Hand-over after the visit to the gearbox plant

They need a six-axis robot arm to load lathes, pack and do light assembly. The plant runs its own machines and its own fitters repair them. They want to change motors, belts and crash-damaged parts on site, and to find the joints' zero positions again without measuring gear. We would build 600 a year.

**Load and motion**
- 12 kg of gripper and part, with its centre up to 60 mm ahead of the tool face and 80 mm off the axis.
- Reach 1,388 mm from the waist axis to the wrist centre.
- Joint speeds, waist to flange: 234, 164, 219, 375, 375 and 720°/s.
- The waist covers the full circle with no dead sector. The upper arm swings 75° back and 130° forward of upright. The elbow folds until forearm and upper arm are within 30° of each other.
- Repeats a position within ±0.1 mm.

**Space and fixing**
- It stands between machines: at most 400 mm wide at the shoulder and 350 mm at the elbow.
- The straight wrist and the 300 mm of forearm behind it pass a 180 mm square door.
- At most 150 kg, for their hoist.
- The stand has four M12 threads on a 250 mm square. Grippers fit ISO 9409-1-40-4-M6.

**Surroundings and supply**
- Coolant and oil mist all day: IP67.
- A separate 200 V controller drives it. Joint positions must survive a weekend without power.
- The gripper needs two 6 mm air lines at 0.54 MPa, eight inputs and eight outputs. No loose line may hang outside, where it would catch on the machines.

**Our side**
We are a machine works. We cut no gears or belt teeth ourselves, and this volume does not justify permanent metal moulds for the large load-carrying parts.

# The design

**What the load asks of each joint**

The worst pose is the arm stretched out level. I divide the reach into 130 mm forward to the shoulder axis, 565 mm of upper arm, and 690 mm of forearm whose axis lies 65 mm above the elbow: 130 + 565 + √(690² + 65²) = 1,388 mm. The tool face is 97 mm past the wrist centre.

With estimated link masses and centres, the shoulder (J2) holds 9.81 × (34 × 0.33 + 10.5 × 0.69 + 9.3 × 1.07 + 3.3 × 1.29 + 12 × 1.41) ≈ 490 N m. The elbow (J3) holds about 185 N m. At the wrist the load's centre is √(157² + 80²) = 176 mm from the J5 axis, so J4 and J5 each see 12 × 9.81 × 0.176 ≈ 21 N m, and 22 with the wrist's own weight. J6 sees 12 × 9.81 × 0.08 = 9.4 N m.

**Keeping the motors inside the width**

The simplest drive puts each motor behind its reducer on the joint axis. At the shoulder the reducer ends 134 mm from the middle and a 1.5 kW motor is 158 mm long. With 172 mm on the other side that makes 464 mm, against 400 allowed. So the J2 motor sits inside the upper arm's hub and drives back into the reducer in the far cheek. The shoulder is then 360 mm wide over its pads.

At the elbow the same layout would take 105 + 128 + 156 = 389 mm, against 350. The 750 W motor moves down into the upper arm and drives by belt, and the elbow is 312 mm wide. At the wrist, a 200 W motor on the J5 axis would give 50 + 102 + 72 = 224 mm, against a 180 mm door. Both wrist motors therefore lie across the forearm, with belts to the J5 axis. J6 continues through the hollow J5 pivot and a pair of mitre gears, so no motor cable has to cross the bending wrist.

**Torque and speed, axis by axis**

Rated torque is the lesser of the motor through its gearing and the reducer's own limit.

- J1: 750 W, belt 32:48, 101:1. It carries no weight, only inertia, about 65 kg m² at full stretch. Its 940 N m peak gives 14 rad/s², or full speed in 0.3 s before the motor's own inertia is counted.
- J2: 1.5 kW, 600 N m against 490.
- J3: 750 W, belt 32:40, 126:1, 245 N m against 185.
- J4: 200 W, belt 20:32, 36 N m against 22.
- J5: 200 W, 80:1, 24 N m against 22. This is the tightest joint.
- J6: 100 W, belt 21:20, 50:1, 11 × 20/21 = 10.5 N m against 9.4.

The motors turn at most 6,000 rpm. J1 needs 39 × 1.5 × 101 = 5,909 rpm. J6 needs 120 × 50 = 6,000 at its input, and 62.5 more when J5 runs flat out too, because its drive passes through the J5 axis. With equal pulleys J6 would then drop by up to 7.5°/s, so its motor has 21 teeth against 20: 6,062.5 × 20/21 = 5,774 rpm. J2 to J5 stay below 5,800.

J1 to J3 use cycloidal reducers, which take shock and tilt. The J1 unit is rated for 1,850 N m of tilt and sees about 600 at rest. In a hard start or stop J2's peak puts 1,500 N m on it before the 130 mm offset is counted, so the full moment in motion has still to be worked out. J4 to J6 use strain wave reducers with crossed rollers, which are short and light. J2, J3 and J5 each have a ball bearing opposite the reducer. It slides on its sleeve, so only the reducer sets the link's place along the axis and the two cannot fight.

**Links that are light but made without dies**

The moving links are sand castings in A356. Cut from solid, the upper arm alone would start as a billet of 780 × 235 × 220 mm, about 109 kg. Iron weighs 2.7 times as much, and J2 has only 110 N m to spare. The base does not move, so it is iron.

Sand casting asks for 1.2° of draft, 3 mm of stock on machined faces and room for cores. General walls are 7 mm in the upper arm and 6 mm in the elbow and forearm. The upper arm is scooped in front so that the elbow's belly clears it even with the stop buffer flat.

The J2 output is held by twelve M10 screws on a 104 mm circle. A peak of 1,500 N m needs 1,500 / 0.052 = 29 kN of friction. Screws of class 8.8, held to 20 kN each to spare the cast aluminium under their heads, give 12 × 20 × 0.15 = 36 kN.

Forearm covers and elbow lid carry no load and are moulded in ABS. Flat lids and motor plates are laser-cut. Shafts, sleeves and bearing housings are turned. Pulleys are sawn from bought T5 toothed bar and then turned, since we cut no teeth.

**Thirteen lines past a shoulder that swings 240°**

Power, encoder, gripper and earth lines and two air hoses rise through a 46 mm tube in J1. The earth wire ends at the shoulder. At J2 the others must roll in a U between a 60 mm drum and the cover's wall. A round 7.5 mm motor cable, even alone, would bend at (103.25 − 33.75) / 2 = 35 mm, or 4.6 diameters. Continuous flexing wants at least 7.5.

I therefore lay the cores side by side in three flat cables 2.5 mm thick. In the U the tightest bends at (94.75 − 42.25) / 2 = 26 mm, or 10.5 thicknesses. The cores run on uncut, so there is no plug in the loop. Past J2 the harness passes hollow pivots at J3 and J4.

**Stops that can be replaced**

J2 and J3 end on steel blocks with rubber buffers. At J2 the peak drive torque puts 1,500 / 0.130 = 11.5 kN on a block. One M8 holds only about 2.5 kN by friction, so each block is keyed into its casting. The key's end then presses with 11,500 / (14 × 5.5) ≈ 150 MPa on the aluminium. A356 bears that only when heat-treated to T6, where it yields at about 165 MPa, so the castings' drawings must call for T6, and the seat needs a test.

J1 turns through 380°, more than a fixed block allows. Its block pushes a sliding dog along a track and stops at ±191°. J5 meets buffers on lugs cast into the fork, which cannot be replaced alone. J4 and J6 rely on the controller's limits.

**Keeping coolant out and grease in**

Rotary lip seals close J1, J4 and J6, and J2, J3 and J5 on their bearing side. On the other side of those three, the reducer itself is bought with an output seal, as coolant could otherwise get in between its case and its output. Foam gaskets 1.5 mm thick are squeezed to 1 mm under the covers. Steel shims set that gap where screws pass through the gasket. Each axis has a grease nipple and a plugged drain.

**Building it and repairing it**

The order runs from the base upward: J1 reducer and motor, shoulder, upper arm, elbow, forearm, wrist, then harness and covers. Reducers and spindles are assembled on the bench. Motor plates slide in slots to tension the belts. The brakes sit in the motors, so a link can fall once its motor or belt is off. Stretched out under load, that is 490 N m at J2 and 185 at J3. The gripper alone can swing J4 and J5 with 21 N m and J6 with 9.4, so it comes off before any motor or belt from J2 to J6. Before work on J2 or J3, the waist also turns to where 0.6 m is free behind it. The upper arm is laid level to the rear and the forearm folded over it, both to the ends of their travel. With nobody in reach, the controller then releases the two brakes, and the links settle about 1° onto their stops.

Their own weight keeps them there, with 9.81 × (10.5 × 0.125 + 9.3 × 0.505 + 3.3 × 0.725) × cos 28° ≈ 73 N m at J3, where the 65 mm offset adds 5.4° to the fold's 22.5°, and 9.81 × (34 × 0.33 + 23.1 × 0.565) − 73 ≈ 165 N m at J2. The stops are sized for the drives' peaks, 612 and 1,500 N m. If a joint cannot drive there, or its stop is damaged, the link is slung from the hoist instead.

A 5 mm pin through reamed holes sets J1, J2, J4 and J5 at 0° and J3 at 90°, and two notches show zero on J6. Four lithium cells in the connector box keep the encoders counting.

**Check against the brief**

- Payload: met at rated torque on every axis, by estimated masses. J5 has only 2 N m spare, but just 1 of its 22 N m comes from the estimated wrist weight. J6 has 1.1 N m spare. The pull on the gripper's sleeve must stay within both. The tilt loads on the J1, J4 and J6 bearings are still to be confirmed with their supplier.
- Reach: met, 1,388 mm.
- Speeds: met, by motor speed, also when J5 and J6 run flat out together.
- Travel: met. Waist ±190°, which covers the circle, shoulder 90° back and 150° forward against 75° and 130°, elbow to 22.5° from parallel against 30°.
- Repeatability ±0.1 mm: to be tested.
- Widths: met, 360 and 312 mm. Door: met by the bare arm, 146 × 156 mm. The gripper's lines leave the forearm above and below, within the part that passes, and run back to their retractor. Whether they and their fittings fit in the 24 mm of height left is still to be checked.
- Mass: met, 130 kg against 150.
- Stand and tool face: met, with four M12 screws on a 250 mm square, and four M6 threads on a 40 mm circle round a 25 mm recess, as ISO 9409-1-40-4-M6 asks.
- IP67: to be tested, above all the foam joints and the output seals of the J2, J3 and J5 reducers, without which it fails. The ABS covers must also be tried in the plant's coolant, which can stress-crack them round their screws.
- 200 V supply: met, as all six motors are 200 V types. Air and signals: met inside the arm as far as the forearm, by two 6 mm hoses with fittings for 1 MPa against 0.54, and a cable for eight inputs and eight outputs. No loose line outside: missed at the wrist, where the gripper's own lines run outside from the forearm. They need a sleeve held taut by a retractor on the forearm, clear of the part that passes the door; its stroke and pull have to be worked out, and the stroke may cost J6 travel. The flat cables' flexing life is to be tested.
- Positions without power: provided for by the cells; holding time to be tested.
- Site repair: met in part. Zero is found again with the pin and the notches. The J1 motor and belt come out through the underside of the base, so the arm must first be lifted off its stand. The J2 motor comes out only after its support bearing, and the J4 motor and belt only with the forearm off. The harness is one piece, so it must be drawn back to change the J1 or J4 belt or the J2 or J4 motor. That is the price of having no plugs in the flexing loop. Whether the fitters accept this, and a new fork for a broken J5 lug, is a question to the plant. After a full-speed crash, stop blocks and buffers are replaced; J1's lie under the shoulder, which must come off first.

**Lines that can snag**

The sleeve and its retractor are not yet in the model that follows. They hold up its release, as does the plant's answer on repair.

design.py (build123d, millimetres) builds the pieces and their assembly, and ends with product, the parts list, where each made piece names the folder of its shop programs. Its other words: bodies: what moves as one, the first standing still; joins: how the copies of a body hold; joints: a tree, each at 0 in the pose drawn; stops: copies that meet at the end of a range; couples: gears, screws, belts and cables; followers: pushed along until they touch; cables: drawn only; order: each copy with the way it comes from, and how far; show: about six seconds of the product at work; stands: false if it is held, hung or bolted down; mounted: what a wall, door or bench holds; pushed: stays until it is moved on; yearly: how many are made in a year; spec: the ratings, loads, sizes and flows of such a product; drives: what moves each axis; tools: tool points with their payload. Part 1 of 5:

FILE: design.py
"""Six-axis industrial robot arm: 12 kg payload, 1388 mm reach, 130 kg.

Link frames: x points to the rear, y up, z across to the near side. The near side carries the
harness and the support bearings, the far side the reducers of J2, J3 and J5.
Round parts of a joint measure z from the middle of the arm.
"""

import math
from functools import cache
from typing import NamedTuple

from build123d import *


def polar(radius, angle, centre=(0, 0)):
    return centre[0] + radius * math.cos(math.radians(angle)), centre[1] + radius * math.sin(math.radians(angle))


def circle_of(count, diameter, first=0):
    return [polar(diameter / 2, first + 360 * k / count) for k in range(count)]


def pairs(*points):
    """Each point and its twin across the x axis."""
    return [(x, side * y) for x, y in points for side in (1, -1)]


def oblong(x0, x1, y0, y1, r):
    """The four corner circles of a rounded rectangle."""
    return [(x0 + r, y0 + r, r), (x1 - r, y0 + r, r), (x1 - r, y1 - r, r), (x0 + r, y1 - r, r)]


def shrunk(circles, inset):
    return [(x, y, r - inset) for x, y, r in circles]


class Bolts(NamedTuple):
    """A pattern of screws: thread, length and places."""
    m: int
    length: int
    points: list


# ---- Axes and pose
J2_FORWARD, J2_HEIGHT = 130, 450
UPPER_ARM, ELBOW_OFFSET, FOREARM, FLANGE = 565, 65, 690, 97
POSE = {"J1": 0, "J2": -9.5, "J3": 100, "J4": 0, "J5": 40, "J6": 0}
TRAVEL = {"J1": (-190, 190), "J2": (-90, 150), "J3": (-10, 157.5), "J4": (-200, 200), "J5": (-120, 120), "J6": (-360, 360)}
OVERRUN, CRUSH = 1, 1.5  # degrees from a software limit to the buffer, and from there until the buffer is flat

# ---- Shop sizes
DRAFT = 0.021  # 1.2 degrees
STOCK = 3  # on machined faces of castings
PRINT = 25  # length of core prints
LEAD = 0.5  # lead-in chamfers
PLAY = 0.05  # between the parts of a bought unit
SLIP, TIGHT = 0.02, 0.012  # off the radius of a pilot, and on that of a ground press fit
K5, N7, G6 = 0.003, 0.005, 0.01  # on the radius of a ball bearing's journal, off that of its housing, and off that of a journal on which it slides
FLOAT = 0.06  # off the radius of a support's pilot, which lines up on its bearing before it is bolted
END_PLAY = 0.3  # behind a support bearing's sliding inner ring, so that only the reducer sets the link's place along its axis
LIP = 0.3  # a seal's lip is drawn so far into its track
SEAM, GASKET = 1, 1.5  # a gasket squeezed, and free
SHIM = {3: 6, 4: 8}  # DIN 988 rings, as thick as the seam, lie in a gasket's holes and take the screws' pull
SEAL_WASHER = {3: (3.2, 6, 0.5), 4: (4.2, 7, 1)}  # under screws that pass inside a gasket
LOCK_WASHER = (4.1, 7, 1.2)  # DIN 7980, under M4 screws that clamp too little metal to stay tight by their stretch
PITCH = {3: 0.5, 4: 0.7, 5: 0.8, 6: 1, 8: 1.25, 10: 1.5, 12: 1.75, 16: 2}
CLEAR = {3: 3.4, 4: 4.5, 5: 5.5, 6: 6.6, 8: 9, 10: 11, 12: 14}
HEAD = {3: 5.5, 4: 7, 5: 8.5, 6: 10, 8: 13, 10: 16, 12: 18}
COUNTERBORE = {3: 6.5, 4: 7.8, 6: 11, 8: 14, 10: 17}
HEX_KEY = {3: 2.5, 4: 3, 5: 4, 6: 5, 8: 6, 10: 8, 12: 10}


# ---- Servo motors, each with a 24 V brake and an absolute encoder
class Motor(NamedTuple):
    watts: int
    square: float
    stator: float
    brake: float
    encoder: float
    pilot: float
    bolt_circle: float
    m: int
    flange: float
    shaft: float
    shaft_length: float
    grams: int

    @property
    def points(self):
        return circle_of(4, self.bolt_circle, 45)


MOTOR_1500 = Motor(1500, 90, 80, 42, 36, 80, 100, 6, 10, 19, 40, 4400)
MOTOR_750 = Motor(750, 80, 68, 34, 26, 70, 90, 6, 8, 19, 36, 2900)
MOTOR_200 = Motor(200, 60, 46, 30, 26, 50, 70, 5, 6, 14, 30, 1200)
MOTOR_100 = Motor(100, 40, 44, 24, 22, 30, 46, 3, 5, 8, 30, 600)
KEY = {8: (3, 1.2), 14: (5, 2), 19: (6, 2.5)}  # DIN 6885 key on a shaft: width, height above the shaft; an 8 mm shaft has the 3 mm key of the servo motors
KEY_PLAY = 0.3  # over a key; its flanks (h9) fit a hub's keyway (JS9) without play
DOWEL_PLAY = 0.4  # a dowel that only clocks a piece stands in a slot, so far from each end
CENTRE = [(0, 0)]
PLUG = Bolts(8, 8, CENTRE)  # shuts the hole for J3's belt gauge, tooling holes, and the ports for a hand's cable glands
ACCESS = Bolts(12, 12, CENTRE)  # shuts a hole through which a driver reaches a screw

# ---- Grease and origins
# Each gear room has a flush nipple, and across from it a drain whose plug is taken out while grease goes in
PORT, PORT_THREAD, PASSAGE = Bolts(6, 5, CENTRE), 6.5, 3
# With J3 at 90 degrees and the other axes at 0, a pin goes through a reamed hole into the next link; J6 has two notches that line up
ORIGIN_PIN, ORIGIN_DEEP = 5, 8


# ---- Reducers
class Reducer(NamedTuple):
    """Lengths run from the output face."""
    body: float
    length: float
    flange: float
    flange_t: float
    output: float
    hub_t: float
    cup: float
    mouth: float
    bore: float
    wave_t: float
    proud: float = 2  # the output stands so far out of the case
    cycloidal: bool = False


J1_GEAR = Reducer(190, 58, 190, 40, 160, 18, 84, 150, 52, 20, cycloidal=True)  # hollow
J2_GEAR = Reducer(151, 60, 184, 26, 130, 24, 120, 140, 36, 12, 5, True)  # size 60
J3_GEAR = Reducer(113, 57, 138, 12, 96, 20, 82, 90, 26, 16, 4, True)  # size 25
J4_GEAR = Reducer(110, 40, 110, 31, 86, 12, 64, 86, 29, 12)  # hollow strain wave, size 25
WRIST_GEAR = Reducer(70, 30, 70, 8, 50, 10, 48, 54, 13 - 2 * N7, 7)  # flat strain wave, size 20
J5_GEAR = WRIST_GEAR._replace(hub_t=12, proud=4)  # its output is the wrist's pilot
HOLLOW_SHAFT = {J1_GEAR: (64, 14, 24), J4_GEAR: (38, 10, 20)}  # diameter; spigot and shaft end past the seat
HOLLOW_THREAD = 11  # in a hollow shaft's end
# Turns of the input for one of the joint: J4 drives through the rigid ring, and the J2 motor rides on its own output
RATIO = {"J1": 101, "J2": 160, "J3": 126, "J4": 51, "J5": 80, "J6": 50}

# ---- T5 belt stages: teeth on the motor, teeth on the reducer, belt length, belt width
BELT_PITCH, BELT_BACK, BELT_TOOTH = 5, 1, 1.2
MODULE, TIP_RELIEF = BELT_PITCH / math.pi, 0.42
GROOVE_WIDE, GROOVE_DEEP, GROOVE_ANGLE, GROOVE_TIP, GROOVE_ROOT = 2.96, 1.25, 50, 0.6, 0.4  # DIN 7721 T5, form SE
BELTS = {"J1": (32, 48, 355, 25), "J3": (32, 40, 575, 16), "J4": (20, 32, 255, 10), "J5": (20, 20, 500, 10), "J6": (21, 20, 350, 10)}
RIM_STEP, RIM_T = 1, 0.9  # seat and thickness of a pulley's pressed-on rim
RIM_PRESS = {"Large motor pulley": 0.04, "Small motor pulley": 0.035}  # on the radius


def centres(joint):
    small, large, length, _ = BELTS[joint]
    run = length - BELT_PITCH * (small + large) / 2
    return (run + math.sqrt(run ** 2 - 2 * (MODULE * (large - small)) ** 2)) / 4


# ---- Bearings and lip seals: bore, outside, width
BEARINGS = {"6822": (110, 140, 16), "6814": (70, 90, 10), "6806": (30, 42, 7), "6902": (15, 28, 7), "698": (8, 19, 6), "686": (6, 13, 5)}
LIP_SEALS = {"J1": (190, 220, 12), "J2": (115, 140, 12), "J3": (75, 90, 8), "J4": (110, 120, 7), "J5": (32, 42, 4), "J6": (68, 78, 5),
             "J3 input": (15, 25, 5), "Wrist input": (8, 16, 5)}

# ---- Hard stops: a steel block, keyed into a pocket and drawn down by one screw, with a rubber buffer on each flank
# A block and its buffers hold a drive's peak torque; after a crash at full speed they are replaced
STOP_SIZE, STOP_HIGH, STOP_CORNER = 20, 13, 1.5
STOP_KEY, STOP_KEY_DEEP, STOP_KEY_PLAY = [(0, -2, 7), (0, 2, 7)], 6, 0.08
STOP, STOP_SUNK, STOP_THREAD, STOP_FACE = Bolts(8, 25, CENTRE), 8.5, 16.5, 36
BUFFER_PLAN, BUFFER_T = oblong(-8.5, 8.5, -6, 6, 1.5), 3
STOP_HALF = STOP_SIZE / 2 + BUFFER_T

# ---- Base (heights above the mounting face)
FOOT, FOOT_H, PAD = 150, 26, 155
ANCHORS = Bolts(12, 45, pairs((125, 125), (-125, 125)))  # 250 square
ANCHOR_SEAT, WASHER_T = 23, 2.5
CORNER_SEATS, CORNER_SEAT_D = pairs((155, 155), (-155, 155)), 112  # swept by a side cutter, as the collar is in a drill's way
FOOT_DOWELS, FOOT_DOWEL_D = [(-100, -125), (-100, 125)], 8
DRUM_R, DRUM_WALL = 143, 10
COLLAR, COLLAR_LOW, BASE_TOP = 133, 180, 210
COLLAR_HOLES = Bolts(8, 16, pairs((-114, 114), (114, 114)))  # for the shipping brackets
DECK_LOW, J1_SEAT = 176, 196
J1_OUT = J1_SEAT + J1_GEAR.length
J1_CASE = Bolts(6, 55, circle_of(12, 178))
J1_OUTPUT = Bolts(8, 30, circle_of(12, 110, 15))
J1_PULLEY = Bolts(3, 35, circle_of(6, 58))
J1_PLATE_TOP, J1_BELT = 144, 147
J1_PLATE = Bolts(6, 20, pairs((50, 66), (82, 66)))
J1_POSTS = [[(50, y, 8.5), (82, y, 8.5)] for y in (66, -66)]  # hang from the deck
BOTTOM_D, BOTTOM_DEEP, BOTTOM_OPENING = 280, 9, 248
BOTTOM_STEPS = [(BOTTOM_D, BOTTOM_DEEP)]
BOTTOM = Bolts(4, 12, circle_of(8, 263, 22.5))
J1_MOUTH_CAST = 104
J1_MOUNT_STEPS = [(198, BASE_TOP - J1_SEAT), (J1_GEAR.mouth, BASE_TOP - DECK_LOW + 1)]
J1_PORTS, J1_PORT_HEIGHT = [(58, 70), (-58, 70)], 189  # in the reducer's seat; the nipple and the drain are on the collar's far side
# J1 turns more than once round, so its block under the shoulder pushes a dog along a track in the collar
J1_STOP_R, J1_STOP_SUNK = 131, 4
DOG_INNER, DOG_OUTER, DOG_HIGH, DOG_CORNER, DOG_ANGLE = 117, 137, 19.5, 3.5, 15  # the block meets the dog so many degrees from its middle
DOG_SWING = TRAVEL["J1"][1] + OVERRUN + DOG_ANGLE - 180
TRACK_DEEP, TRACK_PLAY, TRACK_CORNER = 10, 0.15, 3.3
J1_ORIGIN, ORIGIN_PAD = (152, -30), 42  # through the shoulder's lug, into a pad that is so wide to each side
BACK, BACK_HALF, BACK_LOW, BACK_TOP = 162, 100, 14, 200  # the face for the connector box
BACK_OPENING = oblong(-68, 68, 40, 172, 12)
BOX_RIM, BOX_DEEP, BOX_END = 11, 88, 7
BOX = Bolts(4, 20, [(side * 92, z) for side in (1, -1) for z in (30, 107, 184)])


class Socket(NamedTuple):
    """A circular connector: its place, its shell, its flange, the pitch of its screws, and the angles of its keys."""
    at: tuple
    hole: float
    square: float
    pitch: float
    keys: tuple

    @property
    def corners(self):
        return pairs((self.pitch / 2, self.pitch / 2), (-self.pitch / 2, self.pitch / 2))


# Power and signal differ in shell and keys, so that neither cable fits the other's socket
SOCKETS = {"Machine socket": Socket((-42, 108), 36, 46, 36, (0,)), "Signal socket": Socket((42, 108), 28, 40, 30, (60, 195))}
SOCKET = Bolts(4, 10, [(size.at[0] + a, size.at[1] + b) for size in SOCKETS.values() for a, b in size.corners])
AIR_INLETS, INLET_THREAD = [(-55, 50), (55, 50)], 12
BASE_EARTH, BOX_EARTH, LUG_T, LUG_LENGTH = Bolts(4, 8, [(-76, 82)]), Bolts(4, 8, [(0, 70)]), 1, 14
BRACKET = Bolts(4, 12, [(side * 75, z) for side in (1, -1) for z in (101, 167)])
BRACKET_PLAN, BRACKET_T = oblong(-81, 81, 94, 174, 5), 3.04
BOARD_AT, BOARD_SIZE, BOARD_T, BOARD_CORNER, STANDOFF = (-30, 134), (80, 72), 1.6, 2, 8
BOARD = Bolts(3, 8, pairs((35, 31), (-35, 31)))
ENCODER_PLUGS = {f"J{k + 1}": (25 - 10 * k, -20) for k in range(6)}
SIGNAL_PLUG, BATTERY_PLUG = (-4, 22), (30, 8)
HOLDER_AT = (42, 134)
CELL_D, CELL_LENGTH, CELL_PITCH = 14.3, 50.3, 17  # size AA
HOLDER = Bolts(3, 5, pairs((0, CELL_PITCH)))

# ---- Shoulder (origin on J2)
SHOULDER_CHEEK = [(0, 0, 118), (68, -113, 77)]
CHEEK_TAPER = 4  # a cheek's outline shrinks so much from the middle to its cover
SHOULDER_GAP, SHOULDER_FACE, J2_SEAT = 81, 126, 108
SHOULDER_COVER = {1: 170, -1: 186}  # crowns, near and far
SKIRT, PLATE_TOP, J1_WEB, HATCH = (h - J2_HEIGHT for h in (220, 271, 270, 316))
J1_OUT_Y = J1_OUT - J2_HEIGHT
HATCH_D, HATCH_LID, LID_T = 126, 156, 3.04
HATCH_SCREWS = Bolts(4, 10, circle_of(6, 141))
TUBE_FLANGE = {"J1": (86, 3), "J4": (68, 3)}
SKIRT_STEPS = [(LIP_SEALS["J1"][1], 13), (196, J1_OUT_Y - SKIRT - 4), (J1_GEAR.output, J1_OUT_Y - SKIRT),
               (TUBE_FLANGE["J1"][0], J1_OUT_Y - SKIRT + TUBE_FLANGE["J1"][1]), (78, J1_WEB - SKIRT + STOCK + 1)]
HATCH_STEPS = [(HATCH_LID + 2, STOCK + 2)]
J1_HEADS = 128  # the face under the heads of the J1 screws
J2_STEPS = [(188, SHOULDER_FACE - J2_SEAT), (J2_GEAR.body, SHOULDER_FACE - SHOULDER_GAP + 1)]
J2_CASE = Bolts(8, 50, circle_of(12, 168, 15))
J2_SUPPORT = Bolts(8, 25, J2_CASE.points[::2])
J2_OUTPUT = Bolts(10, 30, circle_of(12, 104))
J2_SLEEVE = Bolts(6, 20, circle_of(8, 136, 22.5))
J2_COVER = Bolts(4, 40, pairs((0, 60)))
J2_COVER_FOOT = {1: 127, -1: 148}  # where the covers' bosses bear
COVER_GRIP, COVER_WALL = 33, 4
SHOULDER_PADS = [(-72, 0, 90), (72, 0, 90), (58, -120, 0)]  # x, y, angle: two M4 for the user's lines in each
PAD_PITCH, PAD_HIGH, PAD_THREAD, BOSS_FACE = 32, 2, 4, 17
TUNNEL = oblong(52, 110, -169, -142, 10)
FRONT_EDGE, FRONT_CHAMFER = (-10, -192), 41  # between the cheeks the plate slopes back from this edge, clear of the upper arm
FRONT_HOLES = Bolts(6, 12, [(side * 55, 8.5) for side in (1, -1)])  # in that slope, for the shipping bracket
J2_ORIGIN, SHOULDER_EARTH = (0, 102), Bolts(4, 8, [(12, -118)])  # in the far cheek, and on the near one
J2_PORTS, J2_JACK = [(55, 0), (-55, 0)], Bolts(6, 0, J2_CASE.points[1::6])  # two threads in a support push it off its seat
COVER_MARK, COVER_MARK_D = (57, 36), 3

# ---- Upper arm (origin on J2, J3 straight above)
ARM_HALF, HUB_R, ARM_WALL = 78, 115, 7
CHEEK_LEAN = 10  # the elbow cheeks point so far behind the line from J3 to J2
J3_MOTOR_AT = polar(centres("J3"), CHEEK_LEAN - 90, (0, UPPER_ARM))
ARM_SIDE = [(3, 0, 110), (*J3_MOTOR_AT, 75)]
ARM_CROWN = [(40, 1.5, 150), (ARM_HALF, 10, 10)]  # height, inset, edge radius
ARM_CHEEK = [(0, 0, 100), (0, -centres("J3"), 67)]  # about J3
CHEEK_WINDOW = [(-30, -32, 14), (0, -18, 40), (30, -32, 14), (30, 30, 14), (-30, 30, 14)]  # about the J3 motor; it follows the cheek's round end, for an even wall
ARM_GAP, ARM_FACE, ELBOW_COVER, J3_SEAT = 68, 110, 154, 93
J2_OUT, J2_MOTOR_FACE, J2_MOTOR_SEAT, J2_SUNK, HUB_NEAR = 74, 50, 142, 10.5, 52
J2_PLUGS = -60  # the side to which the J2 motor's plugs point
HUB_FAR_STEPS = [(J2_GEAR.output, ARM_HALF - J2_OUT), (MOTOR_1500.pilot, ARM_HALF - J2_MOTOR_FACE + STOCK + 1)]
HUB_NEAR_STEPS = [(148, ARM_HALF - J2_OUT), (124, ARM_HALF - HUB_NEAR + 1)]
J3_STEPS = [(142, ARM_FACE - J3_SEAT), (J3_GEAR.body, ARM_FACE - ARM_GAP + 1)]
J3_CASE = Bolts(6, 30, circle_of(12, 125, 15))
J3_SUPPORT = Bolts(6, 20, J3_CASE.points[::2])
J3_OUTPUT = Bolts(10, 25, circle_of(8, 55, 22.5))
J3_SLEEVE = Bolts(5, 16, circle_of(6, 96))
J3_COVER = Bolts(4, 40, pairs((0, 52)))
J3_COVER_FOOT, J3_BELT = 113, 127
J3_PLATE = Bolts(5, 16, [(side * 51, y) for side in (1, -1) for y in (20, 52)])  # about the motor
PLATE_T = 6.35
ELBOW_PADS = [(-48, -88, 90), (48, -88, 90)]
ELBOW_PLUG, COVER_RING, COVER_RING_HIGH = (0, -115), 14, 1.5  # the ring stands round the upper screw
CHEEK_SEAM = (66.5, 70.5, 30, 150)  # a groove in the cheeks, round the top of the beam: its radii and angles
J3_ORIGIN, J3_PORTS, J3_JACK = (-82, 0), [(40, 0), (-40, 0)], Bolts(5, 0, J3_CASE.points[1::6])
SCOOP_R, SCOOP_CLEAR = 100, 4
# Tooling holes go through both sides, in the hub and in the cheeks' pockets, clear of the J3 stops' track, and are plugged flush after machining
POCKET_FLOOR, HUB_TOOLING, CHEEK_TOOLING = ARM_GAP + 21, [polar(95, angle) for angle in (225, 315)], [(-18, -98), (38, -98)]
CHEEK_PLUG = PLUG._replace(length=20)
J2_STOP_R, J2_STOP_ANGLE, STOP_PAD, PAD_PROUD = 130, 115, 32, 0.5
J2_LIMIT_HOLE, J2_LIMIT_THREAD = polar(J2_STOP_R, 57), 10  # for a block that shortens the travel

# ---- Elbow (origin on J3, J4 along -x)
LINK_HALF, LINK_DEEP, LINK_WALL = 65, 71, 6
LINK_CROWN = [(30, 1.2, 150), (LINK_HALF, 10, 9)]
J4_SEAM, J4_SEAT = 268, 246
J4_OUT = J4_SEAT + J4_GEAR.length
ELBOW_SIDE = [(-300, 114, 22), (-300, 16, 22), (-268, -46, -40), (-220, 21, 40), (-122, -49, -30), (0, 0, 98), (12, 106, 30)]
BELLY, BELLY_HALF = [(-215, -8, 35), (-60, -8, 35)], 46
ELBOW_TOP, ELBOW_STEP = 120, 243
ELBOW_LID = [(-232, -50, 10), (-40, -10, 50), (-40, 10, 50), (-232, 50, 10)]
ELBOW_OPENING = [(-221, -35, 10), (-50, -10, 35), (-50, 10, 35), (-221, 35, 10)]
ELBOW_LID_SCREWS = Bolts(4, 12, pairs((-224, 53), (-117, 53)) + [(-2, 0)])
LID_SEAT, SHELL_WALL = 3, 2.5
J3_OUT, J3_WEB, J3_SLEEVE_SEAT = J3_SEAT + J3_GEAR.flange_t - J3_GEAR.length, 36, 61
ELBOW_FAR_STEPS = [(118, LINK_HALF - J3_OUT - J3_GEAR.proud + 1), (J3_GEAR.output, LINK_HALF - J3_OUT)]
ELBOW_NEAR_STEPS = [(108, LINK_HALF - J3_SLEEVE_SEAT), (84, 22)]
J4_STEPS = [(114, 4), (111, J4_SEAM - 1 - J4_SEAT), (J4_GEAR.mouth, 40)]
J4_CASE = Bolts(4, 40, circle_of(12, 102, 15))
J4_OUTPUT = Bolts(4, 20, circle_of(12, 77, 15))
J4_PULLEY = Bolts(3, 16, circle_of(6, 33.5))
J4_MOTOR_FACE, J4_BELT = 197, 216
J4_PLATE = Bolts(5, 16, [(38, -56), (-38, -56)])  # outside the reducer, so that a driver reaches them from the front
J4_ACCESS, J4_WALL = Bolts(16, 12, J4_PLATE.points), 15  # plugs in the front wall, whose holes also pass a slim chuck for the lugs' drill and tap
J4_LUG_ROOT, J4_LUG_CUTS, J4_LUG_CUTTER = -53, [(19, -29), (-19, -29)], 78  # a side cutter faces the lugs
J3_HEADS, J4_HEADS = 80, 92  # diameters faced for screw heads
J4_PORTS, J4_PORT_X = pairs((-42.5, 24.5)), 239  # in the reducer's seat; the nipple and the drain are on the far side
J4_ORIGIN = (0, -79)  # through the forearm's lug, into the elbow's
J3_STOP_R, J3_STOP_ANGLES = 112, (186, 76)

# ---- Forearm (origin on J4, above J3)
SPLIT, BAND, CROTCH = 418, 432, FOREARM - 88
FORK_GAP, FORK_FACE, SIDE_COVER, COVER_STEP = 44.5, 54, 72, 456
FOREARM_SIDE = [(-FOREARM, 0, 54), (-570, -31, 40), (-230, -31, 40), (-230, 31, 40), (-570, 31, 40)]
COVER_INSET = 7.5
J4_WEB = J4_OUT + 10
TUBE_STEPS = [(LIP_SEALS["J4"][1], LIP_SEALS["J4"][2] + 0.5), (112, 13.5), (J4_GEAR.output, J4_OUT - J4_SEAM - 1),
              (TUBE_FLANGE["J4"][0], J4_OUT - J4_SEAM - 1 + TUBE_FLANGE["J4"][1]), (62, 32)]
FORK, FORK_GRIP = Bolts(6, 30, pairs((22, 52), (-22, 52))), 12  # a driver reaches them through the crotch
FORK_CUTS, FORK_CUTTER, FORK_CUT = [((0, 28 * b), (12 * a, 39 * b)) for a in (1, -1) for b in (1, -1)], 44, 6  # a side cutter faces their seats
FORK_DOWELS, DOWEL, FORK_DOWEL_DEEP = [(55, 0), (-55, 0)], (6, 16), 9  # the fork has a hole for the first and a slot for the second
FORK_OPENING = oblong(-26, 26, -46, 46, 18)
BAY, BAY_FLOOR, BAY_WEB = oblong(-592, -446, -48, 48, 10), 38, 30  # the motors' bay on each side
J5_MOTOR_X, J6_MOTOR_X = centres("J5") - FOREARM, centres("J6") - FOREARM
PLUG_WINDOWS = {1: oblong(-523, -448, -42, 42, 8), -1: oblong(-590, -528, -23, 46, 8)}  # fingers reach each motor's plugs from its back
J5_PLATE = Bolts(4, 12, pairs((20, 40), (-20, 40)))
J6_PLATE = Bolts(4, 12, pairs((12, 32), (-12, 32)))
WRIST_BELT = 57
J5_OUT, J5_SEAT = 20, 20 + WRIST_GEAR.length
J5_STEPS = [(85, FORK_FACE - J5_SEAT), (WRIST_GEAR.body, FORK_FACE - FORK_GAP + 1)]
J5_RING = circle_of(8, 76, 180)
J5_FLANGE = Bolts(3, 10, J5_RING[1:])
NOSE_SCREW = Bolts(3, 16, [(J5_RING[0][0] - FOREARM, 0)])
SIDE_SCREWS = Bolts(3, 12, pairs((-588, 55), (-441, 51)))
SIDE_SEAT, SIDE_BOSSES = 60, pairs((-530, 42))
SIDE_HOLE = 3.6  # ISO 273 coarse, for the scatter of a long moulding
J5_CASE = Bolts(3, 12, [polar(31.5, a) for a in (45, 90, 135, 225, 270, 315)])
J5_OUTPUT = Bolts(4, 16, [polar(17, a) for a in (45, 90, 135, 225, 270, 315)])
VALVE_LID, VALVE_FACE, VALVE_T = oblong(-554, -466, -32, 32, 8), 71.5, 7.94
VALVE_OPENING = oblong(-540, -480, -19, 19, 6)
VALVE = Bolts(4, 16, pairs((-546, 25), (-474, 25)))
USER_PAD, GLAND_PORTS = 73, PLUG._replace(points=pairs((-578, 10)))
AIR_OUTLETS, OUTLET_THREAD = pairs((-532, 8)), 5
HAND_BOARD_AT, HAND_BOARD_SIZE, HAND_SPACER = (-502, 0), (40, 34), 3
HAND_BOARD, HAND_PLUG = Bolts(3, 8, [(-16, 13), (16, -13)]), (0, 0)
TOP_SCREWS = Bolts(4, 10, [(-550, 0), (-440, 0)])  # for the clamps of the user's lines
BAND_MARK = [(-425, 0.5, 2.5), (-425, 11.5, 2.5)]
J5_ORIGIN, J5_PORTS = polar(47, 45), pairs((0, 22))
J5_LUG, J5_LUG_HALF = (68, 100), 12  # a lug on each side of the crotch, so far from the wrist centre, stops the cap's neck

# ---- Wrist (origin on the wrist centre, J6 along -x)
WRIST_HALF, WRIST_R, WRIST_FRONT, WRIST_DEEP = 42, 52, 54, 47
J5_SLEEVE_SEAT, J5_WEB = 33, 12
TAIL_RELIEF_D, TAIL_RELIEF_DEEP = 11, 1  # the web backs the outer ring of the J5 input shaft's tail bearing, and clears its inner ring
J5_SLEEVE = Bolts(3, 10, circle_of(6, 53, 30))
J6_OUT, J6_SEAT = 78, 44
WRIST_FAR_STEPS = [(73, WRIST_HALF - J5_OUT - J5_GEAR.proud + 1), (J5_GEAR.output, WRIST_HALF - J5_OUT)]
WRIST_NEAR_STEPS = [(73, WRIST_HALF - J5_SLEEVE_SEAT), (44, WRIST_HALF + J5_WEB)]
WRIST_FRONT_STEPS = [(WRIST_GEAR.body, WRIST_FRONT - J6_SEAT), (30, WRIST_FRONT - 15)]
J6_CASE = Bolts(3, 35, circle_of(6, 63, 30))
J6_OUTPUT, J6_SUNK = Bolts(4, 12, circle_of(6, 34)), 2.8
CAP_PLATE, CAP_END, NECK_D = 62, 84, 83
CAP = Bolts(4, 16, pairs((34, 38), (-34, 38)))
HUB_END, FLANGE_D, FLANGE_DISC = 85, 80, 92
HEAD_ROOM_D, HEAD_ROOM = 49, HUB_END + 1.5  # in the tool flange's back, over the heads of the hub's screws
TOOL_FLANGE = Bolts(3, 10, circle_of(8, 59, 22.5))
TOOL_HOLES, TOOL_DOWEL, TOOL_THREAD, TOOL_PILOT, TOOL_RECESS = circle_of(4, 40, 45), polar(20, 90), 6, 50, 25  # ISO 9409-1-40-4-M6
TOOL_PILOT_FIT = 0.01  # off the pilot's radius: the middle of h8
MITRE_TEETH, MITRE_MOUNT, MITRE_BORE = 20, 20, 6  # module 1
CROSS_PIN, CROSS_PIN_Z = (2, 14), 16  # through each mitre gear and its shaft
FLANGE_DOWEL, FLANGE_DOWEL_AT, FLANGE_DOWEL_Z, FLANGE_SLOT_DEEP = (4, 18), [(0, -17)], 73, 5.5  # clocks the hub and the flange to the reducer, and their pilots centre them
NOTCH_D, NOTCH_DEEP, NOTCH_LENGTH = 3, 1, 7
WRIST_THREAD = Bolts(4, 6, [(-36, -40)])  # on the near side, for the user's lines
# Grease goes from the nipple on top through the mitre gears' room, the upper passage, the J6 reducer and the lower passage to the drain
WRIST_SLOPE, J6_PASSAGES, J6_PASSAGE_DEPTHS = 5.9, pairs((10, 20)), (18, 9)
WRIST_INLET_DEEP, WRIST_DRAIN_DEEP = 14, 31

# ---- Harness saddles and brackets
SADDLE_SPAN, SADDLE_HIGH, SADDLE_T, SADDLE_FOOT, SADDLE_WIDE, SADDLE_CORNER = 40, 25, 1.52, 16, 12, 2
LINER_WALL, LINER_WIDE = 4, 8
SADDLE_SCREWS = Bolts(4, 10, [(side * 32, 0) for side in (1, -1)])
J2_SADDLE_AT, SADDLE_RIB = (81, -98), 16  # on a rib across the near cheek's pocket
# Under the near shoulder cover a twin hose and three flat cables stand on edge, and wind on and off a drum that turns with the upper arm
DRUM_HUB, DRUM_BORE, DRUM_TOP, DRUM_FLANGE, DRUM_FLANGE_T, DRUM_NOTCHES, DRUM_NOTCH_CORNER = 60, 48, 162, 102, 6, [(-10, 48), (-88, -32)], 5
HOSE, FLAT_T, LOOP_Z = 6, 2.5, 144.5  # the hose, a flat cable's thickness, and the z of their middle; the hose lies on the drum, the flat cables on the hose
FLAT_CABLES = [{"J3 power": 9, "J5 encoder": 6, "J5 power": 7, "J3 encoder": 6},  # the width that each line's cores take, side by side
               {"J4 encoder": 6, "hand": 11, "J2 power": 11},
               {"J4 power": 7, "J6 power": 7, "J6 encoder": 6, "J2 encoder": 6}]
TIE_WIDE, TIE_T = 4.8, 1.2
DRUM_TIE_ANGLE, DRUM_TIE_Z, DRUM_TIE_HOLE = 66, 127, 5.5  # a tie through the drum's wall keeps the flexing away from the flat cables' ends
STAY_WIDE, STAY_HEEL, STAY_REACH, STAY_LEG, STAY_CORNER, TIE_AT = 28, 4.8, 29, 30, 3, 19
FOREARM_STAY, BASE_STAY = J4_OUTPUT.points[8:10], (-51, 31)  # under two of the J4 screws, and on the back of the base
STAY = Bolts(4, 10, [(x, 0) for x, _ in FOREARM_STAY])
TIED = {"base": (25, 10.5), "forearm": (8.2, 9.2)}  # the middle of the bundle's top, over the leg, and its radius
BACK_THREADS = BOX.points + BRACKET.points + BASE_EARTH.points + [(BASE_STAY[0] + x, BASE_STAY[1]) for x, _ in STAY.points]

BASE = Pos(0, 0, ANCHORS.length - ANCHOR_SEAT - 2 * WASHER_T)  # the mounting face; z = 0 is at the tips of the anchor screws
SHOULDER = BASE * Pos(-J2_FORWARD, 0, J2_HEIGHT) * Plane.XZ.location
ARM = SHOULDER * Rot(0, 0, POSE["J2"])
ELBOW = ARM * Pos(0, UPPER_ARM) * Rot(0, 0, POSE["J3"] - 90)
FORE = ELBOW * Pos(0, ELBOW_OFFSET)
WRIST = FORE * Pos(-FOREARM, 0) * Rot(0, 0, POSE["J5"])
CHEEK = Pos(0, UPPER_ARM) * Rot(0, 0, CHEEK_LEAN)  # on the upper arm: at J3, with the cheeks pointing down


def near(z=0, x=0, y=0):
    """A face that looks to the near side."""
    return Pos(x, y, z)


def far(z=0, x=0, y=0):
    return Location(Plane((x, y, -z), x_dir=(1, 0, 0), z_dir=(0, 0, -1)))


def ahead(distance=0, y=0):
    return Location(Plane((-distance, y, 0), x_dir=(0, 0, 1), z_dir=(-1, 0, 0)))


def behind(distance=0, y=0):
    """A face that looks to the rear, so far ahead of the origin."""
    return Location(Plane((-distance, y, 0), x_dir=(0, 0, -1), z_dir=(1, 0, 0)))


def upward(y=0, x=0):
    return Location(Plane((x, y, 0), x_dir=(1, 0, 0), z_dir=(0, 1, 0)))


def downward(y=0, x=0):
    return Location(Plane((x, y, 0), x_dir=(1, 0, 0), z_dir=(0, -1, 0)))


def rear(x):
    """A face of the base that looks to the rear: its x is the base's y, its y the height."""
    return Plane.YZ.offset(x).location


FLIP = Rot(180, 0, 0)
SHOULDER_FRONT = Pos(*FRONT_EDGE) * Rot(0, 0, -FRONT_CHAMFER) * ahead()
UPRIGHT = Plane.XZ.location  # the base is drawn from the sand along y
COLLAR_FAR = Location(Plane((0, COLLAR, J1_PORT_HEIGHT), x_dir=(1, 0, 0), z_dir=(0, 1, 0)))
J1_STOP = downward(SKIRT + J1_STOP_SUNK, J2_FORWARD + J1_STOP_R)
J1_ORIGIN_FACE = downward(SKIRT, J2_FORWARD) * Pos(J1_ORIGIN[0], -J1_ORIGIN[1])
J2_MOTOR = far(J2_MOTOR_FACE) * Rot(0, 0, -90 - J2_PLUGS)
J2_SADDLE = near(SHOULDER_FACE, *J2_SADDLE_AT)
J3_SADDLE = CHEEK * near(ARM_FACE, -24, -128)
J3_MOTOR = CHEEK * far(ARM_FACE, 0, -centres("J3")) * Rot(0, 0, 180)
TOOLING = [(frame * side(z, x, y), wall) for frame, z, wall, points in ((Pos(), ARM_HALF, ARM_WALL, HUB_TOOLING), (CHEEK, POCKET_FLOOR, POCKET_FLOOR - ARM_GAP, CHEEK_TOOLING))
           for x, y in points for side in (near, far)]
J2_STOP = Rot(0, 0, J2_STOP_ANGLE) * near(ARM_HALF + PAD_PROUD, J2_STOP_R)
J3_STOPS = [Rot(0, 0, angle) * near(LINK_HALF + PAD_PROUD, J3_STOP_R) for angle in J3_STOP_ANGLES]
J3_ORIGIN_FACE = Pos(0, UPPER_ARM) * far(ARM_FACE, *J3_ORIGIN)
J4_PORT_FACES = [far(LINK_HALF, -J4_PORT_X, ELBOW_OFFSET + y) for _, y in J4_PORTS]
J5_STOPS = [Pos(-FOREARM, 0) * Rot(0, 0, limit + sign * OVERRUN) * side(-sign * (NECK_D / 2 + BUFFER_T)) for limit, sign, side in zip(TRAVEL["J5"], (-1, 1), (downward, upward))]
CROTCH_FACE = ahead(CROTCH + 0.5)
WRIST_INLET = Rot(0, 0, WRIST_SLOPE) * upward(WRIST_R + 0.5, -17)
WRIST_DRAIN = Rot(0, 0, -WRIST_SLOPE) * downward(-WRIST_R - 0.4, -33) * Pos(0, J6_PASSAGES[1][0])


# ======== Sketches, bodies and features that the pieces share

def outline(circles, inset=0):
    """The closed line that runs anticlockwise round circles (x, y, r); a negative r is a hollow corner."""
    rounds = [(Vector(x, y), r - inset) for x, y, r in circles]
    if len(rounds) == 1:
        return Wire.make_circle(rounds[0][1], Plane(rounds[0][0]))
    runs = []
    for (a, ra), (b, rb) in zip(rounds, rounds[1:] + rounds[:1]):
        out = (b - a).normalized().rotate(Axis.Z, -math.degrees(math.acos((ra - rb) / (b - a).length)))
        runs.append((a + out * ra, b + out * rb))
    return Wire([edge for (p, q), (s, _) in zip(runs, runs[1:] + runs[:1]) for edge in (Edge.make_line(p, q), Edge.make_tangent_arc(q, q - p, s))])


def sketch(circles, inset=0, at=Location()):
    return at * Face(outline(circles, inset))


def pillow(circles, levels, at=Location()):
    """A drafted body over an outline, through levels (z, inset or another outline, edge radius)."""
    solid = Solid.make_loft([Pos(0, 0, z) * (outline(size) if isinstance(size, list) else outline(circles, size)) for z, size, _ in levels], ruled=True)
    for z, _, radius in levels:
        if radius:
            solid = solid.fillet(radius, [e for e in solid.edges() if abs((e @ 0).Z - z) + abs((e @ 1).Z - z) < 1e-3])
    return at * solid


def both(levels, wall=0):
    """The levels on both sides of the parting; with a wall, those of the room inside."""
    levels = [(z - wall * (k == len(levels) - 1), inset + wall, radius and max(radius - wall, 4)) for k, (z, inset, radius) in enumerate(levels)]
    return [(-z, inset, radius) for z, inset, radius in levels[::-1]] + [(0, wall, 0)] + levels


def drafted(circles, half, edge=0):
    return pillow(circles, both([(half, half * DRAFT, edge)]))


def recess(circles, half):
    """What is taken out of a pattern, so that the faces it leaves have their draft."""
    return pillow(circles, both([(half, -half * DRAFT, 0)]))


def block(x0, x1, y0, y1, half, corner=0, edge=0):
    """A block, drafted both ways from z = 0, with its upright corners and its edges rounded."""
    lean = half * DRAFT
    solid = Solid.make_loft([Wire.make_polygon([(x0 + k, y0 + k, z), (x1 - k, y0 + k, z), (x1 - k, y1 - k, z), (x0 + k, y1 - k, z)]) for z, k in ((0, 0), (half, lean))], ruled=True)
    if corner:
        solid = solid.fillet(corner, solid.edges().filter_by(Axis.Y).group_by(Axis.Z)[-1])
    if edge:
        solid = solid.fillet(edge, [e for e in solid.edges() if e.center().Z > 1 and abs((e @ 0).Y - (e @ 1).Y) < 2 * lean])
    return solid.fuse(solid.mirror(Plane.XY))


def space(x=(-900, 900), y=(-900, 900), z=(-900, 900)):
    return Solid.make_box(x[1] - x[0], y[1] - y[0], z[1] - z[0], Plane((x[0], y[0], z[0])))


def corners(profile):
    """A profile's points (r, z), with the chamfers that some carry as a third number."""
    points = []
    for k, (r, z, *chamfer) in enumerate(profile):
        here = Vector(r, z)
        ends = [here + (Vector(*other[:2]) - here).normalized() * chamfer[0] for other in (profile[k - 1], profile[(k + 1) % len(profile)])] if chamfer else [here]
        points += [(p.X, p.Y) for p in ends]
    return points


def section(profile, at=Location()):
    """Half of a round part's section, to revolve about z."""
    return at * Face(Wire.make_polygon([(r, 0, z) for r, z in corners(profile)]))


def round_body(profile, at=Location()):
    return at * Solid.revolve(section(profile), 360, Axis.Z)


def boss(diameter, z0, z1, at=Location()):
    """A round boss that narrows from z0 to z1."""
    return round_body([(0, z0), (diameter / 2 + abs(z1 - z0) * DRAFT, z0), (diameter / 2, z1), (0, z1)], at)


def sector(r0, r1, first, last, z0, z1):
    return Solid.revolve(section([(r0, z0), (r1, z0), (r1, z1), (r0, z1)], Rot(0, 0, first)), (last - first) % 360, Axis.Z)


def cut(tool, face, points):
    add([face * Pos(x, y) * tool for x, y in points], mode=Mode.SUBTRACT)


def tap_drill(m):
    return round(m - PITCH[m] + 0.01, 1)


def drilled(face, points, diameter, depth):
    cut(Solid.make_cylinder(diameter / 2, depth, Plane.XY.offset(-depth)), face, points)


def tapped(face, points, m, depth):
    """Blind threads: the tap drill goes three pitches deeper and leaves its point."""
    drill, end = tap_drill(m) / 2, depth + 3 * PITCH[m]
    cut(round_body([(0, 0), (m / 2, 0), (m / 2, -depth), (drill, -depth), (drill, -end), (0, -end - 0.6 * drill)]), face, points)


def reamed(face, points, diameter, depth):
    cut(round_body([(0, 0), (diameter / 2, 0), (diameter / 2, -depth), (diameter / 2 - 0.1, -depth), (diameter / 2 - 0.1, -depth - 1), (0, -depth - 1 - 0.3 * diameter)]), face, points)


def dowel_slot(point, diameter):
    """The outline of a slot that points to the origin: it fits its dowel across, and leaves it free along."""
    angle = math.degrees(math.atan2(point[1], point[0]))
    return [(*polar(way * DOWEL_PLAY, angle, point), diameter / 2) for way in (1, -1)]


def slotted_for(face, point, diameter, depth):
    extrude(sketch(dowel_slot(point, diameter), at=face), depth, dir=-face.z_axis.direction, mode=Mode.SUBTRACT)


def counterbored(face, bolts, sunk, depth):
    drilled(face, bolts.points, CLEAR[bolts.m], depth)
    drilled(face, bolts.points, COUNTERBORE[bolts.m], sunk)


def seat(face, steps):
    """A stepped bore, (diameter, depth) from the face, with a lead-in at each step."""
    profile, top = [(0, 0)], 0
    for diameter, depth in steps:
        profile += [(diameter / 2 + LEAD, -top), (diameter / 2, -top - LEAD), (diameter / 2, -depth)]
        top = depth
    add(round_body(profile + [(0, -top)], face), mode=Mode.SUBTRACT)


def cored(face, steps, through=0, past=PRINT):
    """The core that leaves stock in a stepped bore: its print stands past the face, and it runs so far through the last step."""
    steps = [(d / 2 - STOCK, depth - STOCK) for d, depth in steps[:-1] if depth > STOCK + 2] + [(steps[-1][0] / 2 - STOCK, steps[-1][1] + through if through else steps[-1][1] - STOCK)]
    radius = steps[0][0]
    profile, top = [(0, past + radius * DRAFT * 2), (radius - past * DRAFT * 2, past)], 0
    for radius, depth in steps:
        profile += [(radius, -top), (radius - (depth - top) * DRAFT * 2, -depth)]
        top = depth
    return round_body(profile + [(0, -top)], face)


def spaced(face, bolts):
    return [face * Pos(x, y) for x, y in bolts.points]


def port(face, points, depth):
    """A thread for a nipple or a plug, whose tap drill goes on as a passage."""
    r, drill = PORT.m / 2, tap_drill(PORT.m) / 2
    cut(round_body([(0, 0), (r, 0), (r, -PORT_THREAD), (drill, -PORT_THREAD), (drill, -depth), (0, -depth - 0.6 * drill)]), face, points)


def passage(face, points, depth):
    cut(round_body([(0, 0), (PASSAGE / 2, 0), (PASSAGE / 2, -depth), (0, -depth - 0.3 * PASSAGE)]), face, points)


def access(face, points, depth):
    """A way for a driver, with the thread for its plug."""
    drilled(face, points, tap_drill(ACCESS.m), depth)
    drilled(face, points, ACCESS.m, ACCESS.length + 3)


def origin_hole(face, depth):
    """The origin pin's way through a cheek, with the thread for its plug."""
    drilled(face, CENTRE, ORIGIN_PIN, depth)
    drilled(face, CENTRE, PORT.m, PORT_THREAD)


def stop_seat(face):
    """The face, the pocket and the thread for a stop block."""
    drilled(face * near(4), CENTRE, STOP_FACE, 4)
    extrude(sketch(STOP_KEY, at=face), STOP_KEY_DEEP, dir=-face.z_axis.direction, mode=Mode.SUBTRACT)
    tapped(face * near(-STOP_KEY_DEEP), STOP.points, STOP.m, STOP_THREAD)


def stop_track(radius, first, last, z0, z1):
    """The room that a stop block sweeps between two angles; its ends lie flat against the buffers."""
    x = (radius - 12, radius + 14)
    return sector(*x, first, last, z0, z1).fuse(Rot(0, 0, first) * space(x, (-STOP_HALF, 0), (z0, z1)), Rot(0, 0, last) * space(x, (0, STOP_HALF), (z0, z1)))


def ring_part(inner, outer, first, last, short, corner):
    """Part of a ring, with round corners; its ends lie so far short of two angles, and parallel to them."""
    def end(radius, angle, way):
        return polar(radius, angle + way * math.degrees(math.asin(short / radius)))

    with BuildSketch(mode=Mode.PRIVATE) as part:
        with BuildLine():
            for radius in (inner, outer):
                ThreePointArc(end(radius, first, 1), polar(radius, (first + last) / 2), end(radius, last, -1))
            Line(end(inner, first, 1), end(outer, first, 1))
            Line(end(inner, last, -1), end(outer, last, -1))
        make_face()
        if corner > 0:
            fillet(part.vertices(), corner)
    return part.face()


def dog_plan(inset=0):
    return ring_part(DOG_INNER + inset, DOG_OUTER - inset, 180 - DOG_ANGLE, 180 + DOG_ANGLE, STOP_HALF + inset, DOG_CORNER - inset)


def track_plan(inset=0):
    half = DOG_ANGLE + DOG_SWING
    return ring_part(DOG_INNER - TRACK_PLAY + inset, DOG_OUTER + TRACK_PLAY - inset, 180 - half, 180 + half, STOP_HALF + inset, TRACK_CORNER - inset)


# ======== Castings: each is its pattern less its core, parted in the middle of the arm, then machined

@cache
def base_pattern():
    with BuildPart() as base:
        add(UPRIGHT * block(-FOOT - 1.5, FOOT + 1.5, -STOCK - 3, FOOT_H + 2, FOOT, corner=20, edge=3))
        add(UPRIGHT * block(-COLLAR - 1, COLLAR + 1, COLLAR_LOW - 1, BASE_TOP + STOCK + 3, COLLAR, corner=22, edge=2.5))
        add(round_body([(0, 10), (DRUM_R + 4, 10), (DRUM_R + 4, FOOT_H - 2), (DRUM_R + 1.5, FOOT_H + 3), (DRUM_R, FOOT_H + 9), (DRUM_R, BASE_TOP + 2), (0, BASE_TOP + 5)]))
        add(UPRIGHT * block(60, BACK + STOCK + 2, BACK_LOW - 2, BACK_TOP + 2, BACK_HALF, edge=3))
        add(UPRIGHT * block(DRUM_R - 23, BACK + STOCK + 1, BACK_TOP - 10, BASE_TOP + STOCK + 1, ORIGIN_PAD))
        # Reference pads, in front and on the near side
        add(UPRIGHT * block(-PAD - STOCK - 1, -FOOT + 8, -STOCK - 1.5, FOOT_H - 2, 60))
        add(pillow(oblong(-26, 26, -2.5, FOOT_H - 4.5, 2), [(FOOT - 6, 0, 0), (PAD + STOCK, 0.4, 0)], UPRIGHT))
    return base.part


@cache
def base_core():
    room = DRUM_R - DRUM_WALL
    with BuildPart() as core:
        revolve(section([(0, -PRINT - 5), (BOTTOM_OPENING / 2, -PRINT), (BOTTOM_OPENING / 2, FOOT_H - 2), (room, FOOT_H + 7), (room, DECK_LOW, 3), (0, DECK_LOW)]), Axis.Z)
        extrude(sketch(BACK_OPENING, at=rear(90)), BACK + 8 - 90)
        add(UPRIGHT * block(BACK + 1, BACK + PRINT + 5, 38, 176, 72))
        for post in J1_POSTS:
            extrude(sketch(post, at=Pos(0, 0, J1_PLATE_TOP - STOCK)), DECK_LOW, mode=Mode.SUBTRACT)
        add(cored(Pos(0, 0, BASE_TOP), [J1_MOUNT_STEPS[0], (J1_MOUTH_CAST + 2 * STOCK, J1_MOUNT_STEPS[1][1])], through=4))
    return core.part

def make_base():
    top = Pos(0, 0, BASE_TOP)
    with BuildPart() as base:
        add(base_pattern())
        add(base_core(), mode=Mode.SUBTRACT)
        add(space(x=(-PAD, BACK), y=(-PAD, 900), z=(0, BASE_TOP)), mode=Mode.INTERSECT)
        seat(top, J1_MOUNT_STEPS)
        drilled(Pos(0, 0, J1_SEAT), J1_CASE.points, J1_CASE.m, J1_SEAT - DECK_LOW)
        tapped(top, COLLAR_HOLES.points, COLLAR_HOLES.m, COLLAR_HOLES.length)
        extrude(top * track_plan(), TRACK_DEEP, dir=(0, 0, -1), mode=Mode.SUBTRACT)
        reamed(top, [J1_ORIGIN], ORIGIN_PIN, ORIGIN_DEEP)
        port(COLLAR_FAR, [(x, 0) for x, _ in J1_PORTS], COLLAR - J1_PORTS[0][1] + PASSAGE / 2)
        passage(Pos(0, 0, J1_SEAT), J1_PORTS, J1_SEAT - J1_PORT_HEIGHT)
        seat(FLIP, BOTTOM_STEPS)
        tapped(Pos(0, 0, BOTTOM_DEEP) * FLIP, BOTTOM.points, BOTTOM.m, 9.5)
        for post in J1_POSTS:
            extrude(sketch(post, -1, Pos(0, 0, J1_PLATE_TOP)), -STOCK - 1, mode=Mode.SUBTRACT)
        tapped(Pos(0, 0, J1_PLATE_TOP) * FLIP, J1_PLATE.points, J1_PLATE.m, 16)
        drilled(Pos(0, 0, ANCHOR_SEAT + 6), CORNER_SEATS, CORNER_SEAT_D, 6)
        drilled(Pos(0, 0, ANCHOR_SEAT), ANCHORS.points, CLEAR[ANCHORS.m], ANCHOR_SEAT)
        drilled(Pos(0, 0, FOOT_H + 1), FOOT_DOWELS, FOOT_DOWEL_D, FOOT_H + 1)
        tapped(rear(BACK), BACK_THREADS, BOX.m, 9.5)
    return base.part


BOX_PLAN, BOX_MOUTH = oblong(-BACK_HALF, BACK_HALF, BACK_LOW, BACK_TOP, 8), oblong(-83.5, 83.5, 22, 191.5, 8)


@cache
def box_pattern():
    with BuildPart() as box:
        add(pillow(BOX_PLAN, [(-STOCK, 0, 0), (BOX_RIM + 2, 0.4, 0)]))
        add(pillow(None, [(BOX_RIM, oblong(-87, 87, 18, 197, 12), 0), (BOX_DEEP + STOCK, oblong(-84, 84, 21, 146, 12), 0)]))
        # A bead runs along each side
        add(pillow(None, [(BOX_RIM, oblong(-89.5, 89.5, 116, 124, 3), 0), (BOX_DEEP - 4, oblong(-86.5, 86.5, 117.6, 122.4, 1.4), 0)]))
    return box.part


def box_core():
    return pillow(None, [(-STOCK - 12, shrunk(BOX_MOUTH, 0.5), 0), (-STOCK, BOX_MOUTH, 0), (BOX_RIM + 2, shrunk(BOX_MOUTH, 0.5), 0), (BOX_DEEP - BOX_END, oblong(-80, 80, 25, 147.5, 8), 0)])


def make_connector_box():
    end = Pos(0, 0, BOX_DEEP)
    with BuildPart() as box:
        add(box_pattern())
        add(box_core(), mode=Mode.SUBTRACT)
        add(space(z=(0, BOX_DEEP)), mode=Mode.INTERSECT)
        counterbored(Pos(0, 0, BOX_RIM + 2), BOX, 2, BOX_RIM + 2)
        for size in SOCKETS.values():
            drilled(end, [size.at], size.hole, BOX_END)
        drilled(end, SOCKET.points + BOX_EARTH.points, SOCKET.m, BOX_END)
        drilled(end, AIR_INLETS, INLET_THREAD, BOX_END)
    return box.part


@cache
def shoulder_cheeks():
    lug = J2_STOP_ANGLE + TRAVEL["J2"][0] - OVERRUN
    with BuildPart() as cheeks:
        add(pillow(SHOULDER_CHEEK, both([(SHOULDER_FACE + STOCK, CHEEK_TAPER + 0.1, 0)])))
        add(drafted([(28, -179, 9.5)], SHOULDER_FACE - 5))  # fills the thin wedge of sand between cheek and plate
        # The pad on top of the near cheek, and the lug that ends the backward swing
        add(pillow(oblong(-16, 18, 96, 120, 4), [(0, 0, 0), (SHOULDER_FACE - 6, 2.6, 0)]))
        add(pillow(oblong(90, J2_STOP_R + 16, -STOP_HALF - 32, 1.8 - STOP_HALF, 5), [(0, 0, 0), (ARM_HALF + STOP_HIGH + 8, 2.2, 0)], Rot(0, 0, lug)))
    return cheeks.part


@cache
def shoulder_foot():
    """The cone that roofs J1, the plate with its steps and lug, and the roof of the harness tunnel."""
    low = SKIRT - STOCK
    with BuildPart() as foot:
        add(round_body([(0, low - 5), (137, low - 5), (137, PLATE_TOP - 3), (90, HATCH + STOCK + 3), (0, HATCH + STOCK + 3)], upward(0, J2_FORWARD + 5)))
        add(block(-20, 290, low - 2.3, HATCH + STOCK + 2, 121), mode=Mode.INTERSECT)
        add(block(FRONT_EDGE[0], 200, low - 2.6, PLATE_TOP + 1, 122, corner=18, edge=2.5))
        add(SHOULDER_FRONT * space((-SHOULDER_GAP, SHOULDER_GAP), (-10, 24), (0, 15)), mode=Mode.SUBTRACT)
        add(block(92, 196, low - 2.9, -186, 158, corner=10, edge=2.5))
        add(block(220, 297, low - 2, -192, 50, corner=10, edge=2.5))
        add(pillow(oblong(44, 120, -190, HATCH + 1, 12), [(0, 0, 0), (112, 2.4, 0)]))
    return foot.part


@cache
def shoulder_gap():
    """The core between the cheeks, with the notch in which the stop block ends the forward swing."""
    with BuildPart() as gap:
        add(drafted([(0, 0, 123), (-70, -78, 46), (-4, -186, 12), (68, -113, 100), (107, 27, 42)], SHOULDER_GAP))
        add(stop_track(J2_STOP_R, 228, J2_STOP_ANGLE + TRAVEL["J2"][1] + OVERRUN, SHOULDER_GAP - 1, ARM_HALF + STOP_HIGH + 4))
    return gap.part


@cache
def shoulder_core():
    pocket = pillow([(40, -128, 22), (78, -130, 40), (100, -88, 22)], [(SHOULDER_GAP + 8, 2, 5), (SHOULDER_FACE, 0, 0), (SHOULDER_FACE + 14, 1, 0)])
    rib = space(y=(J2_SADDLE_AT[1] - SADDLE_RIB / 2, J2_SADDLE_AT[1] + SADDLE_RIB / 2), z=(0, SHOULDER_FACE + STOCK))
    with BuildPart() as core:
        add(round_body([(0, J1_WEB + STOCK), (122, J1_WEB + STOCK, 3), (87, HATCH - 9), (0, HATCH - 9)], upward(0, J2_FORWARD + 5)))
        add(space(z=(-74, 74)), mode=Mode.INTERSECT)
        add(cored(downward(SKIRT, J2_FORWARD), SKIRT_STEPS, through=4))
        add(round_body([(0, HATCH - 12), (HATCH_D / 2, HATCH - 12), (HATCH_D / 2, HATCH + STOCK + 3), (0, HATCH + PRINT)], upward(0, J2_FORWARD)))
        add(pillow(TUNNEL, [(25, 0, 4), (SHOULDER_FACE + 15, 2.5, 0)]))
        add([pocket - rib, pocket.mirror(Plane.XY)])
        add([cored(side(SHOULDER_FACE), J2_STEPS, through=4) for side in (near, far)])
    return core.part


def make_shoulder():
    with BuildPart() as shoulder:
        add(shoulder_cheeks())
        add(shoulder_gap(), mode=Mode.SUBTRACT)
        add(space(z=(-SHOULDER_FACE, SHOULDER_FACE)), mode=Mode.INTERSECT)
        add(shoulder_foot())
        add(shoulder_core(), mode=Mode.SUBTRACT)
        add(space(y=(SKIRT, 900)), mode=Mode.INTERSECT)
        for side in (near, far):
            seat(side(SHOULDER_FACE), J2_STEPS)
        tapped(far(J2_SEAT), J2_CASE.points, J2_CASE.m, 18)
        tapped(near(J2_SEAT), J2_SUPPORT.points, J2_SUPPORT.m, 18)
        tapped(J2_SADDLE, SADDLE_SCREWS.points, SADDLE_SCREWS.m, 10)
        tapped(near(SHOULDER_FACE), SHOULDER_EARTH.points, SHOULDER_EARTH.m, 10)
        origin_hole(far(SHOULDER_FACE, *J2_ORIGIN), SHOULDER_FACE - SHOULDER_GAP)
        drilled(J1_ORIGIN_FACE, CENTRE, ORIGIN_PIN, PLATE_TOP - SKIRT)
        stop_seat(J1_STOP)
        seat(downward(SKIRT, J2_FORWARD), SKIRT_STEPS)
        drilled(upward(J1_WEB + STOCK + 1, J2_FORWARD), [(0, 0)], J1_HEADS, STOCK + 1)
        drilled(upward(J1_WEB, J2_FORWARD), J1_OUTPUT.points, CLEAR[J1_OUTPUT.m], J1_WEB - J1_OUT_Y)
        drilled(upward(HATCH + STOCK + 2, J2_FORWARD), [(0, 0)], *HATCH_STEPS[0])
        drilled(upward(HATCH, J2_FORWARD), HATCH_SCREWS.points, HATCH_SCREWS.m, 9)
        tapped(SHOULDER_FRONT, FRONT_HOLES.points, FRONT_HOLES.m, FRONT_HOLES.length)
    return shoulder.part


def scoop(wall=0):
    """The room that the elbow's belly takes when it is folded against its stop, with the buffer flat."""
    folded = Pos(0, UPPER_ARM) * Rot(0, 0, TRAVEL["J3"][1] + OVERRUN + CRUSH - 90)
    keel = BELLY[0][1] - BELLY[0][2] - SCOOP_CLEAR
    return folded * ahead(100, keel + SCOOP_R) * Solid.make_cylinder(SCOOP_R + wall, 230)


@cache
def arm_beam():
    with BuildPart() as beam:
        add(pillow(ARM_SIDE, both(ARM_CROWN)))
        add(drafted([(0, 0, HUB_R + 1.5)], ARM_HALF, edge=3))
        add(boss(STOP_PAD, 0, ARM_HALF + PAD_PROUD + 2, Pos(*polar(J2_STOP_R, J2_STOP_ANGLE))))
        add(boss(24, ARM_HALF - 20, ARM_HALF + 1.5, Pos(*J2_LIMIT_HOLE)))
    return beam.part


@cache
def arm_cheeks():
    return pillow(ARM_CHEEK, both([(ARM_FACE + STOCK, CHEEK_TAPER + 0.1, 0)]), CHEEK)


@cache
def arm_gap():
    """The core between the cheeks, with the track of the elbow's stop blocks; what is left of the near cheek between its ends is their lug."""
    turned = [travel - 90 + way * OVERRUN for travel, way in zip(TRAVEL["J3"], (-1, 1))]
    seam = CHEEK * Pos(0, -centres("J3")) * sector(*CHEEK_SEAM, ARM_GAP - 1, ARM_GAP + 2)
    with BuildPart() as gap:
        add(CHEEK * drafted([(0, 0, 135), (0, -centres("J3"), 100), (-65, -centres("J3") - 75, 60)][::-1], ARM_GAP))
        add(Pos(0, UPPER_ARM) * stop_track(J3_STOP_R, J3_STOP_ANGLES[1] + turned[0], J3_STOP_ANGLES[0] + turned[1], ARM_GAP - 1, LINK_HALF + STOP_HIGH + 3))
        add([seam, seam.mirror(Plane.XY)])
    return gap.part
